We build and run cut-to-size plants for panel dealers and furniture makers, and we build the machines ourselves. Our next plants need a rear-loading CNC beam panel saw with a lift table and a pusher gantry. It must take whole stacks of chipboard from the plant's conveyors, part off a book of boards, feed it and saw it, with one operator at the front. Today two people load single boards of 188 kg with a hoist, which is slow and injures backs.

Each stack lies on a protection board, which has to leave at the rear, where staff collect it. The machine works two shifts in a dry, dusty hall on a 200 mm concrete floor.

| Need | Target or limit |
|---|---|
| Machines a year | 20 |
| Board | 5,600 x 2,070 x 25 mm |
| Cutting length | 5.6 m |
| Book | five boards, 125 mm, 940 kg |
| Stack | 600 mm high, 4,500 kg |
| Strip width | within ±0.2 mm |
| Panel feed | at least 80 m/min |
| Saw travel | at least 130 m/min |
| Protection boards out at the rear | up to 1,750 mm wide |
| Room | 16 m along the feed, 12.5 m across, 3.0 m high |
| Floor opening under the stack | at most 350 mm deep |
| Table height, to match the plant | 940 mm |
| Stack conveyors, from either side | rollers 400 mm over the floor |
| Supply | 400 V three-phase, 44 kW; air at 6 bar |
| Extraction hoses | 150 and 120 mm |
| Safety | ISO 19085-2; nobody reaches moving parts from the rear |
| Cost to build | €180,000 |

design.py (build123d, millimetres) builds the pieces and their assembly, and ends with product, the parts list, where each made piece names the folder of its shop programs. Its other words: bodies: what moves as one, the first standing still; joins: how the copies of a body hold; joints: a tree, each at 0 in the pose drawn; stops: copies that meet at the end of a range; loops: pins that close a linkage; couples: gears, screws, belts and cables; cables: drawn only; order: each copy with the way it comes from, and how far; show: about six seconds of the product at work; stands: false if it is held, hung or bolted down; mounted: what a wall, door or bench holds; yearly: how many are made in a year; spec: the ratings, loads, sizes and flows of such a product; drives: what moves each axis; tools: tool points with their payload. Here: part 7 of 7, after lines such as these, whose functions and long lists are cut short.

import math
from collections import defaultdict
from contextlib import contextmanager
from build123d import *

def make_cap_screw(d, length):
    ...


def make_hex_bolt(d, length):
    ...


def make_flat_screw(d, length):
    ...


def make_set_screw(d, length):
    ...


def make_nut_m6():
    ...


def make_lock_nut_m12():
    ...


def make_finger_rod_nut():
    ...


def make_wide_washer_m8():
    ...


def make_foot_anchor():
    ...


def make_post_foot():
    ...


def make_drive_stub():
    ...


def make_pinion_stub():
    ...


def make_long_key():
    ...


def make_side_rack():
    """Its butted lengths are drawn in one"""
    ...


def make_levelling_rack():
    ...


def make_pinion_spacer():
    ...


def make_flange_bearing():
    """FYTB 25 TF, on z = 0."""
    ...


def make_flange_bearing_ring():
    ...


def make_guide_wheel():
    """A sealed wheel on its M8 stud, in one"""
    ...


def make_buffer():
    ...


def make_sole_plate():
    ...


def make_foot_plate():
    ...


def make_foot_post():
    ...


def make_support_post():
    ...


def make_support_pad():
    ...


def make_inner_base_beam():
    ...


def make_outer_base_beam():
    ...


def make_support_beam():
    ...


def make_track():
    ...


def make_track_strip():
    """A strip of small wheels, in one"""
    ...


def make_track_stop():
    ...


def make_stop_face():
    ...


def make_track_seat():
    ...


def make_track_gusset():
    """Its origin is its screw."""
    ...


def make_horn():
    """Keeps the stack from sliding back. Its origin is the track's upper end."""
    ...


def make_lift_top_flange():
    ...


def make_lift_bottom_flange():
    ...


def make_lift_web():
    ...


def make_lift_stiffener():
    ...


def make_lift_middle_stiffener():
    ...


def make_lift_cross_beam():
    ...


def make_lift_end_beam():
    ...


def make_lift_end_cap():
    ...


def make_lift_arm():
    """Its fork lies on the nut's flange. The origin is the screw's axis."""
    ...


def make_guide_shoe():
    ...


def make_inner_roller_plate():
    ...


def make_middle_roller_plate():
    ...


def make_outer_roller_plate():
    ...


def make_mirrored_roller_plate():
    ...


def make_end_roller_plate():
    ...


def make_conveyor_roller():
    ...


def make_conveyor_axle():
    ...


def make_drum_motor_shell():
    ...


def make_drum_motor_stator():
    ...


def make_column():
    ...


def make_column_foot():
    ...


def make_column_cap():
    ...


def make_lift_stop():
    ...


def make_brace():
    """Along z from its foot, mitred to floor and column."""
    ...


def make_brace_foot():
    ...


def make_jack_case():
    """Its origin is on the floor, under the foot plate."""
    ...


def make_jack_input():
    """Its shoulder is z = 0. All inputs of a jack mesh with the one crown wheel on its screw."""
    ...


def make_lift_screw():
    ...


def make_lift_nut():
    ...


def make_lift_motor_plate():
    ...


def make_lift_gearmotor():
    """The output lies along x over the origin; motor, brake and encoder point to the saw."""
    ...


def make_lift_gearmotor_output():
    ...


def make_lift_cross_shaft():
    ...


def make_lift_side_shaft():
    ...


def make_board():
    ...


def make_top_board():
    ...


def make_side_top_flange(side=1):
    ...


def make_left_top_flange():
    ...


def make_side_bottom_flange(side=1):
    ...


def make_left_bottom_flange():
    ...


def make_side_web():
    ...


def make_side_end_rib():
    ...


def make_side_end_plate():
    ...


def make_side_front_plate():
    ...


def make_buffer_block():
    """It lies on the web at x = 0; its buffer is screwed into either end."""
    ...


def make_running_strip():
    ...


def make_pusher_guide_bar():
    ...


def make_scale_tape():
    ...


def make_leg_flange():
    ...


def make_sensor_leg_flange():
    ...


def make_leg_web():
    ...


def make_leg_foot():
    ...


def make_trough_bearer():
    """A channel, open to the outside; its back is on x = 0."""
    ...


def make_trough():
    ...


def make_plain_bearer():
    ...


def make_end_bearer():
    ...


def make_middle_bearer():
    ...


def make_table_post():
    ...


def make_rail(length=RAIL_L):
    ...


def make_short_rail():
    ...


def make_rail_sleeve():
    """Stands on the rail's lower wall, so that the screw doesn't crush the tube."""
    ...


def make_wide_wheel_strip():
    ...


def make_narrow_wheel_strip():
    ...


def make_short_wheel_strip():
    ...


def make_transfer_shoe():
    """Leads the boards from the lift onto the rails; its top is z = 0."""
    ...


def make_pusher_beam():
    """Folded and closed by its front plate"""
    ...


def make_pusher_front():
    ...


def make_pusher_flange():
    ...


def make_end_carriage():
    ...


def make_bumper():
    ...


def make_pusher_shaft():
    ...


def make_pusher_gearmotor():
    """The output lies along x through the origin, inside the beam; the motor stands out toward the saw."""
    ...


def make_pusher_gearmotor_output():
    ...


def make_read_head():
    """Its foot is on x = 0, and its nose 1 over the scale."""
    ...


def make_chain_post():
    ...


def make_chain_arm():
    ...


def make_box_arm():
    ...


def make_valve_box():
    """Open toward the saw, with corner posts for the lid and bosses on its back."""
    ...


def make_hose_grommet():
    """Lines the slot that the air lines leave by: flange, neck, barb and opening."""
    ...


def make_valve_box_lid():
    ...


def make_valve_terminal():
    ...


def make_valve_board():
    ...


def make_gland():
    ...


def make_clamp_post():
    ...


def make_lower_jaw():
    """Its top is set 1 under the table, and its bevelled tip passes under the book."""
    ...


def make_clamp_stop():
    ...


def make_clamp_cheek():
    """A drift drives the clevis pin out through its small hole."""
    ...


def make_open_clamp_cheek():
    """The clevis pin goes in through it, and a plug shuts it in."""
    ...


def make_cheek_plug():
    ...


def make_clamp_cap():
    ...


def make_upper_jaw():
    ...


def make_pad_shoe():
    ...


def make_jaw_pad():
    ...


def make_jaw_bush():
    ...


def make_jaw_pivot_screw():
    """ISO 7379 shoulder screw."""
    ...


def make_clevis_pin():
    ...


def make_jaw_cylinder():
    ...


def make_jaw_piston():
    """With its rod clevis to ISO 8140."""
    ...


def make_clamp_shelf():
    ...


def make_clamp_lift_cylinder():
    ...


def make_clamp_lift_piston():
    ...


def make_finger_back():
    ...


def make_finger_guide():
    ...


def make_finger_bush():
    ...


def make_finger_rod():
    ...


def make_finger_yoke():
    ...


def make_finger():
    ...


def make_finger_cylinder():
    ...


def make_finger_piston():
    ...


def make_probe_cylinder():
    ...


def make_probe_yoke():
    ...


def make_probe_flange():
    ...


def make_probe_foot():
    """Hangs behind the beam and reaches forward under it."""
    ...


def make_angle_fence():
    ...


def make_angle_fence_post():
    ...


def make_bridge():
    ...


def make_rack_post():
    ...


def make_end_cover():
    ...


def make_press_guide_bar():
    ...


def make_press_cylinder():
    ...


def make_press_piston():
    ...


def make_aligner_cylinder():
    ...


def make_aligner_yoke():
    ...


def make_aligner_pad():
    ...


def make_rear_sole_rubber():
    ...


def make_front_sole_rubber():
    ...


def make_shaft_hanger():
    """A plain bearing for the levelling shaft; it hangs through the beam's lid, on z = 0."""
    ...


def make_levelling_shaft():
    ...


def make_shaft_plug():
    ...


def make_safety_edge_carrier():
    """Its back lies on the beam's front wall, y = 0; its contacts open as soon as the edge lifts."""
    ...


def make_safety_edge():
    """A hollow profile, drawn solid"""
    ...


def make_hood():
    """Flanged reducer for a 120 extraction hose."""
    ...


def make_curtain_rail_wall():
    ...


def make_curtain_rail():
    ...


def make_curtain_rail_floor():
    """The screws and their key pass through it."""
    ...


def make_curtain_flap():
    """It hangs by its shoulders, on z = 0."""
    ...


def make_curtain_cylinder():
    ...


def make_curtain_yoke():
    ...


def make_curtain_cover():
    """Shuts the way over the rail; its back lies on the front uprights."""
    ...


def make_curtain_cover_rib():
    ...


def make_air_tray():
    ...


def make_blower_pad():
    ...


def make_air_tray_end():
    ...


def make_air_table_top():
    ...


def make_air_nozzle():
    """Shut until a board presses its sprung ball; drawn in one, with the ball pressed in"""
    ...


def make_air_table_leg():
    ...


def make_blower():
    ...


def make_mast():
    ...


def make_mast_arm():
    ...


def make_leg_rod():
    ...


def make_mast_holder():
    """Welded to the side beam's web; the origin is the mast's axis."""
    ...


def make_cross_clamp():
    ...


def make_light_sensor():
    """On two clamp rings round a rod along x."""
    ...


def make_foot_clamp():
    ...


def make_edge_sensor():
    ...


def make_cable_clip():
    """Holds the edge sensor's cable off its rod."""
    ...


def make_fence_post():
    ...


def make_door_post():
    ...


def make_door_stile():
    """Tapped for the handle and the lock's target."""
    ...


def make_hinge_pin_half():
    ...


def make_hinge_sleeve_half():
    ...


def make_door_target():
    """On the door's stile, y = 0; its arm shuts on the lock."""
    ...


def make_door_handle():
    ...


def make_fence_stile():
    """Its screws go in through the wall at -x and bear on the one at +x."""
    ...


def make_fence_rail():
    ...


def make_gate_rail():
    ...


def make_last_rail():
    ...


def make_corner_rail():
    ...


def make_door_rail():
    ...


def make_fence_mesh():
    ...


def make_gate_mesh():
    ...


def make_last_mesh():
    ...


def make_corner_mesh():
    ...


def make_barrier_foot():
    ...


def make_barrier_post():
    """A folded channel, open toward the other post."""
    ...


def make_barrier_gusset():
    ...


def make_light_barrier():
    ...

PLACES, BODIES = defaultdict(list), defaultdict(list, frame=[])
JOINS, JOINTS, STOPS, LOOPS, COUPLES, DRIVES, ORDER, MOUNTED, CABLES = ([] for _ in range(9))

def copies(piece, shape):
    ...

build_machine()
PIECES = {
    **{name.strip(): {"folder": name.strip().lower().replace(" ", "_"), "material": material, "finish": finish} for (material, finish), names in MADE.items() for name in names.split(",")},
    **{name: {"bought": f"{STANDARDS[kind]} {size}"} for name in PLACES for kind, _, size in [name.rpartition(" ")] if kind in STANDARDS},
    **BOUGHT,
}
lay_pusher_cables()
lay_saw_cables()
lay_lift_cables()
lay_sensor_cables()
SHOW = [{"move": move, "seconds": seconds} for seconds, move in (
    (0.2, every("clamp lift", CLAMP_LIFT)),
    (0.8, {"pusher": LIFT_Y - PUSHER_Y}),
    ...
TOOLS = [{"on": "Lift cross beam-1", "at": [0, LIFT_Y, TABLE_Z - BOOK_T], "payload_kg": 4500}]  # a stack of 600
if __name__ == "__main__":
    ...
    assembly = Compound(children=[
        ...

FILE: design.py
        *copies("Safety edge carrier", make_safety_edge_carrier()),  # Safety edge carrier
        *copies("Safety edge", make_safety_edge()),  # Safety edge
        *copies("Shaft hanger", make_shaft_hanger()),  # Shaft hanger
        *copies("Rear sole rubber", make_rear_sole_rubber()),  # Rear sole rubber
        *copies("Front sole rubber", make_front_sole_rubber()),  # Front sole rubber
        *copies("Shaft plug", make_shaft_plug()),  # Shaft plug
        *copies("Levelling shaft", make_levelling_shaft()),  # Levelling shaft
        *copies("Pinion stub", make_pinion_stub()),  # Pinion stub
        *copies("Flange bearing", make_flange_bearing()),  # Flange bearing
        *copies("Flange bearing ring", make_flange_bearing_ring()),  # Flange bearing ring
        *copies("Pinion spacer", make_pinion_spacer()),  # Pinion spacer
        *copies("Hood", make_hood()),  # Hood
        *copies("Press guide bar", make_press_guide_bar()),  # Press guide bar
        *copies("Bridge", make_bridge()),  # Bridge
        *copies("Rack post", make_rack_post()),  # Rack post
        *copies("Press cylinder", make_press_cylinder()),  # Press cylinder
        *copies("Press piston", make_press_piston()),  # Press piston
        *copies("Levelling rack", make_levelling_rack()),  # Levelling rack
        *copies("End cover", make_end_cover()),  # End cover
        *copies("Aligner cylinder", make_aligner_cylinder()),  # Aligner cylinder
        *copies("Aligner yoke", make_aligner_yoke()),  # Aligner yoke
        *copies("Aligner pad", make_aligner_pad()),  # Aligner pad
        *copies("Curtain cylinder", make_curtain_cylinder()),  # Curtain cylinder
        *copies("Curtain yoke", make_curtain_yoke()),  # Curtain yoke
        *copies("Curtain rail floor", make_curtain_rail_floor()),  # Curtain rail floor
        *copies("Curtain rail wall", make_curtain_rail_wall()),  # Curtain rail wall
        *copies("Curtain rail", make_curtain_rail()),  # Curtain rail
        *copies("Curtain flap", make_curtain_flap()),  # Curtain flap
        *copies("Post foot", make_post_foot()),  # Post foot
        *copies("Air table leg", make_air_table_leg()),  # Air table leg
        *copies("Air tray", make_air_tray()),  # Air tray
        *copies("Blower pad", make_blower_pad()),  # Blower pad
        *copies("Air tray end", make_air_tray_end()),  # Air tray end
        *copies("Air table top", make_air_table_top()),  # Air table top
        *copies("Air nozzle", make_air_nozzle()),  # Air nozzle
        *copies("Blower", make_blower()),  # Blower
        *copies("Curtain cover", make_curtain_cover()),  # Curtain cover
        *copies("Curtain cover rib", make_curtain_cover_rib()),  # Curtain cover rib

        *copies("Lift motor plate", make_lift_motor_plate()),  # Lift motor plate
        *copies("Lift gearmotor", make_lift_gearmotor()),  # Lift gearmotor
        *copies("Lift gearmotor output", make_lift_gearmotor_output()),  # Lift gearmotor output
        *copies("Lift cross shaft", make_lift_cross_shaft()),  # Lift cross shaft
        *copies("Column foot", make_column_foot()),  # Column foot
        *copies("Column", make_column()),  # Column
        *copies("Column cap", make_column_cap()),  # Column cap
        *copies("Lift stop", make_lift_stop()),  # Lift stop
        *copies("Left-hand jack case", make_jack_case()),  # Left-hand jack case
        *copies("Left-hand lift screw", make_lift_screw()),  # Left-hand lift screw
        *copies("Left-hand lift nut", make_lift_nut()),  # Left-hand lift nut
        *copies("Left-hand jack input", make_jack_input()),  # Left-hand jack input
        *copies("Lift side shaft", make_lift_side_shaft()),  # Lift side shaft
        *copies("Jack case", make_jack_case()),  # Jack case
        *copies("Lift screw", make_lift_screw()),  # Lift screw
        *copies("Lift nut", make_lift_nut()),  # Lift nut
        *copies("Jack input", make_jack_input()),  # Jack input
        *copies("Lift bottom flange", make_lift_bottom_flange()),  # Lift bottom flange
        *copies("Lift web", make_lift_web()),  # Lift web
        *copies("Lift top flange", make_lift_top_flange()),  # Lift top flange
        *copies("Lift middle stiffener", make_lift_middle_stiffener()),  # Lift middle stiffener
        *copies("Lift stiffener", make_lift_stiffener()),  # Lift stiffener
        *copies("Lift cross beam", make_lift_cross_beam()),  # Lift cross beam
        *copies("Lift end beam", make_lift_end_beam()),  # Lift end beam
        *copies("Lift end cap", make_lift_end_cap()),  # Lift end cap
        *copies("Lift arm", make_lift_arm()),  # Lift arm
        *copies("Guide shoe", make_guide_shoe()),  # Guide shoe
        *copies("Wide washer M8", make_wide_washer_m8()),  # Wide washer M8
        *copies("End roller plate", make_end_roller_plate()),  # End roller plate
        *copies("Inner roller plate", make_inner_roller_plate()),  # Inner roller plate
        *copies("Middle roller plate", make_middle_roller_plate()),  # Middle roller plate
        *copies("Mirrored roller plate", make_mirrored_roller_plate()),  # Mirrored roller plate
        *copies("Outer roller plate", make_outer_roller_plate()),  # Outer roller plate
        *copies("Conveyor axle", make_conveyor_axle()),  # Conveyor axle
        *copies("Conveyor roller", make_conveyor_roller()),  # Conveyor roller
        *copies("Drum motor stator", make_drum_motor_stator()),  # Drum motor stator
        *copies("Drum motor shell", make_drum_motor_shell()),  # Drum motor shell
        *copies("Brace foot", make_brace_foot()),  # Brace foot
        *copies("Brace", make_brace()),  # Brace
        *copies("Table post", make_table_post()),  # Table post
        *copies("End bearer", make_end_bearer()),  # End bearer
        *copies("Plain bearer", make_plain_bearer()),  # Plain bearer
        *copies("Middle bearer", make_middle_bearer()),  # Middle bearer
        *copies("Angle fence post", make_angle_fence_post()),  # Angle fence post
        *copies("Rail", make_rail()),  # Rail
        *copies("Rail sleeve", make_rail_sleeve()),  # Rail sleeve
        *copies("Wide wheel strip", make_wide_wheel_strip()),  # Wide wheel strip
        *copies("Narrow wheel strip", make_narrow_wheel_strip()),  # Narrow wheel strip
        *copies("Short rail", make_short_rail()),  # Short rail
        *copies("Short wheel strip", make_short_wheel_strip()),  # Short wheel strip
        *copies("Angle fence", make_angle_fence()),  # Angle fence
        *copies("Leg foot", make_leg_foot()),  # Leg foot
        *copies("Leg web", make_leg_web()),  # Leg web
        *copies("Sensor leg flange", make_sensor_leg_flange()),  # Sensor leg flange
        *copies("Leg flange", make_leg_flange()),  # Leg flange
        *copies("Left bottom flange", make_left_bottom_flange()),  # Left bottom flange
        *copies("Side web", make_side_web()),  # Side web
        *copies("Left top flange", make_left_top_flange()),  # Left top flange
        *copies("Side end rib", make_side_end_rib()),  # Side end rib
        *copies("Side front plate", make_side_front_plate()),  # Side front plate
        *copies("Mast holder", make_mast_holder()),  # Mast holder
        *copies("Trough bearer", make_trough_bearer()),  # Trough bearer
        *copies("Buffer block", make_buffer_block()),  # Buffer block
        *copies("Buffer", make_buffer()),  # Buffer
        *copies("Side rack", make_side_rack()),  # Side rack
        *copies("Pusher guide bar", make_pusher_guide_bar()),  # Pusher guide bar
        *copies("Running strip", make_running_strip()),  # Running strip
        *copies("Side bottom flange", make_side_bottom_flange()),  # Side bottom flange
        *copies("Side top flange", make_side_top_flange()),  # Side top flange
        *copies("Scale tape", make_scale_tape()),  # Scale tape
        *copies("Pusher beam", make_pusher_beam()),  # Pusher beam
        *copies("Pusher front", make_pusher_front()),  # Pusher front
        *copies("Pusher flange", make_pusher_flange()),  # Pusher flange
        *copies("Clamp shelf", make_clamp_shelf()),  # Clamp shelf
        *copies("Box arm", make_box_arm()),  # Box arm
        *copies("Chain post", make_chain_post()),  # Chain post
        *copies("Chain arm", make_chain_arm()),  # Chain arm
        *copies("Pusher gearmotor", make_pusher_gearmotor()),  # Pusher gearmotor
        *copies("Pusher gearmotor output", make_pusher_gearmotor_output()),  # Pusher gearmotor output
        *copies("Pusher shaft", make_pusher_shaft()),  # Pusher shaft
        *copies("Drive stub", make_drive_stub()),  # Drive stub
        *copies("Long key", make_long_key()),  # Long key
        *copies("End carriage", make_end_carriage()),  # End carriage
        *copies("Bumper", make_bumper()),  # Bumper
        *copies("Read head", make_read_head()),  # Read head
        *copies("Clamp lift cylinder", make_clamp_lift_cylinder()),  # Clamp lift cylinder
        *copies("Clamp lift piston", make_clamp_lift_piston()),  # Clamp lift piston
        *copies("Lower jaw", make_lower_jaw()),  # Lower jaw
        *copies("Clamp post", make_clamp_post()),  # Clamp post
        *copies("Clamp cheek", make_clamp_cheek()),  # Clamp cheek
        *copies("Open clamp cheek", make_open_clamp_cheek()),  # Open clamp cheek
        *copies("Clamp cap", make_clamp_cap()),  # Clamp cap
        *copies("Upper jaw", make_upper_jaw()),  # Upper jaw
        *copies("Jaw bush", make_jaw_bush()),  # Jaw bush
        *copies("Pad shoe", make_pad_shoe()),  # Pad shoe
        *copies("Jaw pad", make_jaw_pad()),  # Jaw pad
        *copies("Clamp stop", make_clamp_stop()),  # Clamp stop
        *copies("Jaw pivot screw", make_jaw_pivot_screw()),  # Jaw pivot screw
        *copies("Lock nut M12", make_lock_nut_m12()),  # Lock nut M12
        *copies("Jaw cylinder", make_jaw_cylinder()),  # Jaw cylinder
        *copies("Jaw piston", make_jaw_piston()),  # Jaw piston
        *copies("Clevis pin", make_clevis_pin()),  # Clevis pin
        *copies("Cheek plug", make_cheek_plug()),  # Cheek plug
        *copies("Finger back", make_finger_back()),  # Finger back
        *copies("Finger guide", make_finger_guide()),  # Finger guide
        *copies("Finger bush", make_finger_bush()),  # Finger bush
        *copies("Finger cylinder", make_finger_cylinder()),  # Finger cylinder
        *copies("Finger piston", make_finger_piston()),  # Finger piston
        *copies("Finger yoke", make_finger_yoke()),  # Finger yoke
        *copies("Finger", make_finger()),  # Finger
        *copies("Finger rod nut", make_finger_rod_nut()),  # Finger rod nut
        *copies("Finger rod", make_finger_rod()),  # Finger rod
        *copies("Probe cylinder", make_probe_cylinder()),  # Probe cylinder
        *copies("Probe yoke", make_probe_yoke()),  # Probe yoke
        *copies("Probe flange", make_probe_flange()),  # Probe flange
        *copies("Probe foot", make_probe_foot()),  # Probe foot
        *copies("Guide wheel", make_guide_wheel()),  # Guide wheel
        *copies("Valve box", make_valve_box()),  # Valve box
        *copies("Hose grommet", make_hose_grommet()),  # Hose grommet
        *copies("Valve terminal", make_valve_terminal()),  # Valve terminal
        *copies("Valve board", make_valve_board()),  # Valve board
        *copies("Gland", make_gland()),  # Gland
        *copies("Valve box lid", make_valve_box_lid()),  # Valve box lid
        *copies("Side end plate", make_side_end_plate()),  # Side end plate
        *copies("Trough", make_trough()),  # Trough
        *copies("Nut M6", make_nut_m6()),  # Nut M6
        *copies("Transfer shoe", make_transfer_shoe()),  # Transfer shoe
        *copies("Sole plate", make_sole_plate()),  # Sole plate
        *copies("Foot plate", make_foot_plate()),  # Foot plate
        *copies("Foot post", make_foot_post()),  # Foot post
        *copies("Foot anchor", make_foot_anchor()),  # Foot anchor
        *copies("Inner base beam", make_inner_base_beam()),  # Inner base beam
        *copies("Outer base beam", make_outer_base_beam()),  # Outer base beam
        *copies("Support post", make_support_post()),  # Support post
        *copies("Support pad", make_support_pad()),  # Support pad
        *copies("Support beam", make_support_beam()),  # Support beam
        *copies("Track seat", make_track_seat()),  # Track seat
        *copies("Track gusset", make_track_gusset()),  # Track gusset
        *copies("Track", make_track()),  # Track
        *copies("Track strip", make_track_strip()),  # Track strip
        *copies("Track stop", make_track_stop()),  # Track stop
        *copies("Stop face", make_stop_face()),  # Stop face
        *copies("Horn", make_horn()),  # Horn
        *copies("Mast", make_mast()),  # Mast
        *copies("Cross clamp", make_cross_clamp()),  # Cross clamp
        *copies("Mast arm", make_mast_arm()),  # Mast arm
        *copies("Light sensor", make_light_sensor()),  # Light sensor
        *copies("Foot clamp", make_foot_clamp()),  # Foot clamp
        *copies("Leg rod", make_leg_rod()),  # Leg rod
        *copies("Cable clip", make_cable_clip()),  # Cable clip
        *copies("Edge sensor", make_edge_sensor()),  # Edge sensor
        *copies("Barrier foot", make_barrier_foot()),  # Barrier foot
        *copies("Barrier post", make_barrier_post()),  # Barrier post
        *copies("Barrier gusset", make_barrier_gusset()),  # Barrier gusset
        *copies("Light barrier", make_light_barrier()),  # Light barrier
        *copies("Fence post", make_fence_post()),  # Fence post
        *copies("Fence stile", make_fence_stile()),  # Fence stile
        *copies("Fence rail", make_fence_rail()),  # Fence rail
        *copies("Fence mesh", make_fence_mesh()),  # Fence mesh
        *copies("Corner rail", make_corner_rail()),  # Corner rail
        *copies("Corner mesh", make_corner_mesh()),  # Corner mesh
        *copies("Gate rail", make_gate_rail()),  # Gate rail
        *copies("Gate mesh", make_gate_mesh()),  # Gate mesh
        *copies("Last rail", make_last_rail()),  # Last rail
        *copies("Last mesh", make_last_mesh()),  # Last mesh
        *copies("Door post", make_door_post()),  # Door post
        *copies("Hinge pin half", make_hinge_pin_half()),  # Hinge pin half
        *copies("Door stile", make_door_stile()),  # Door stile
        *copies("Door rail", make_door_rail()),  # Door rail
        *copies("Hinge sleeve half", make_hinge_sleeve_half()),  # Hinge sleeve half
        *copies("Door target", make_door_target()),  # Door target
        *copies("Door handle", make_door_handle()),  # Door handle
        *copies("Board", make_board()),  # Board
        *copies("Top board", make_top_board()),  # Top board
        *copies("Cap screw M3x8", make_cap_screw(3, 8)),  # Cap screw M3x8
        *copies("Cap screw M4x10", make_cap_screw(4, 10)),  # Cap screw M4x10
        *copies("Cap screw M4x14", make_cap_screw(4, 14)),  # Cap screw M4x14
        *copies("Cap screw M5x10", make_cap_screw(5, 10)),  # Cap screw M5x10
        *copies("Cap screw M5x16", make_cap_screw(5, 16)),  # Cap screw M5x16
        *copies("Cap screw M6x10", make_cap_screw(6, 10)),  # Cap screw M6x10
        *copies("Cap screw M6x12", make_cap_screw(6, 12)),  # Cap screw M6x12
        *copies("Cap screw M6x16", make_cap_screw(6, 16)),  # Cap screw M6x16
        *copies("Cap screw M6x20", make_cap_screw(6, 20)),  # Cap screw M6x20
        *copies("Cap screw M6x25", make_cap_screw(6, 25)),  # Cap screw M6x25
        *copies("Cap screw M6x30", make_cap_screw(6, 30)),  # Cap screw M6x30
        *copies("Cap screw M6x40", make_cap_screw(6, 40)),  # Cap screw M6x40
        *copies("Cap screw M6x45", make_cap_screw(6, 45)),  # Cap screw M6x45
        *copies("Cap screw M6x50", make_cap_screw(6, 50)),  # Cap screw M6x50
        *copies("Cap screw M6x55", make_cap_screw(6, 55)),  # Cap screw M6x55
        *copies("Cap screw M8x12", make_cap_screw(8, 12)),  # Cap screw M8x12
        *copies("Cap screw M8x20", make_cap_screw(8, 20)),  # Cap screw M8x20
        *copies("Cap screw M8x25", make_cap_screw(8, 25)),  # Cap screw M8x25
        *copies("Cap screw M8x30", make_cap_screw(8, 30)),  # Cap screw M8x30
        *copies("Cap screw M8x35", make_cap_screw(8, 35)),  # Cap screw M8x35
        *copies("Cap screw M8x40", make_cap_screw(8, 40)),  # Cap screw M8x40
        *copies("Cap screw M8x45", make_cap_screw(8, 45)),  # Cap screw M8x45
        *copies("Cap screw M8x75", make_cap_screw(8, 75)),  # Cap screw M8x75
        *copies("Cap screw M8x80", make_cap_screw(8, 80)),  # Cap screw M8x80
        *copies("Cap screw M8x100", make_cap_screw(8, 100)),  # Cap screw M8x100
        *copies("Cap screw M10x25", make_cap_screw(10, 25)),  # Cap screw M10x25
        *copies("Cap screw M10x30", make_cap_screw(10, 30)),  # Cap screw M10x30
        *copies("Cap screw M10x35", make_cap_screw(10, 35)),  # Cap screw M10x35
        *copies("Cap screw M10x40", make_cap_screw(10, 40)),  # Cap screw M10x40
        *copies("Cap screw M10x45", make_cap_screw(10, 45)),  # Cap screw M10x45
        *copies("Cap screw M10x150", make_cap_screw(10, 150)),  # Cap screw M10x150
        *copies("Cap screw M12x35", make_cap_screw(12, 35)),  # Cap screw M12x35
        *copies("Cap screw M12x60", make_cap_screw(12, 60)),  # Cap screw M12x60
        *copies("Cap screw M12x140", make_cap_screw(12, 140)),  # Cap screw M12x140
        *copies("Flat screw M8x35", make_flat_screw(8, 35)),  # Flat screw M8x35
        *copies("Flat screw M10x30", make_flat_screw(10, 30)),  # Flat screw M10x30
        *copies("Hex bolt M6x16", make_hex_bolt(6, 16)),  # Hex bolt M6x16
        *copies("Hex bolt M8x12", make_hex_bolt(8, 12)),  # Hex bolt M8x12
        *copies("Hex bolt M8x20", make_hex_bolt(8, 20)),  # Hex bolt M8x20
        *copies("Hex bolt M8x60", make_hex_bolt(8, 60)),  # Hex bolt M8x60
        *copies("Hex bolt M10x16", make_hex_bolt(10, 16)),  # Hex bolt M10x16
        *copies("Hex bolt M10x20", make_hex_bolt(10, 20)),  # Hex bolt M10x20
        *copies("Hex bolt M10x25", make_hex_bolt(10, 25)),  # Hex bolt M10x25
        *copies("Hex bolt M12x25", make_hex_bolt(12, 25)),  # Hex bolt M12x25
        *copies("Hex bolt M12x30", make_hex_bolt(12, 30)),  # Hex bolt M12x30
        *copies("Hex bolt M12x35", make_hex_bolt(12, 35)),  # Hex bolt M12x35
        *copies("Hex bolt M16x40", make_hex_bolt(16, 40)),  # Hex bolt M16x40
        *copies("Set screw M6x6", make_set_screw(6, 6)),  # Set screw M6x6
        *copies("Set screw M8x12", make_set_screw(8, 12)),  # Set screw M8x12
    ])

product = {
    "name": "Rear-loading CNC beam panel saw with lift table and pusher gantry",
    "yearly": 20,
    "pieces": PIECES,
    "bodies": BODIES,
    "joins": JOINS,
    "joints": JOINTS,
    "stops": STOPS,
    "loops": LOOPS,
    "couples": COUPLES,
    "drives": DRIVES,
    "cables": CABLES,
    "order": ORDER,
    "stands": False,
    "mounted": MOUNTED,
    "show": SHOW,
    "tools": TOOLS,
    "spec": {"grams": 14000000, "volts": 400, "watts": 44000},
}
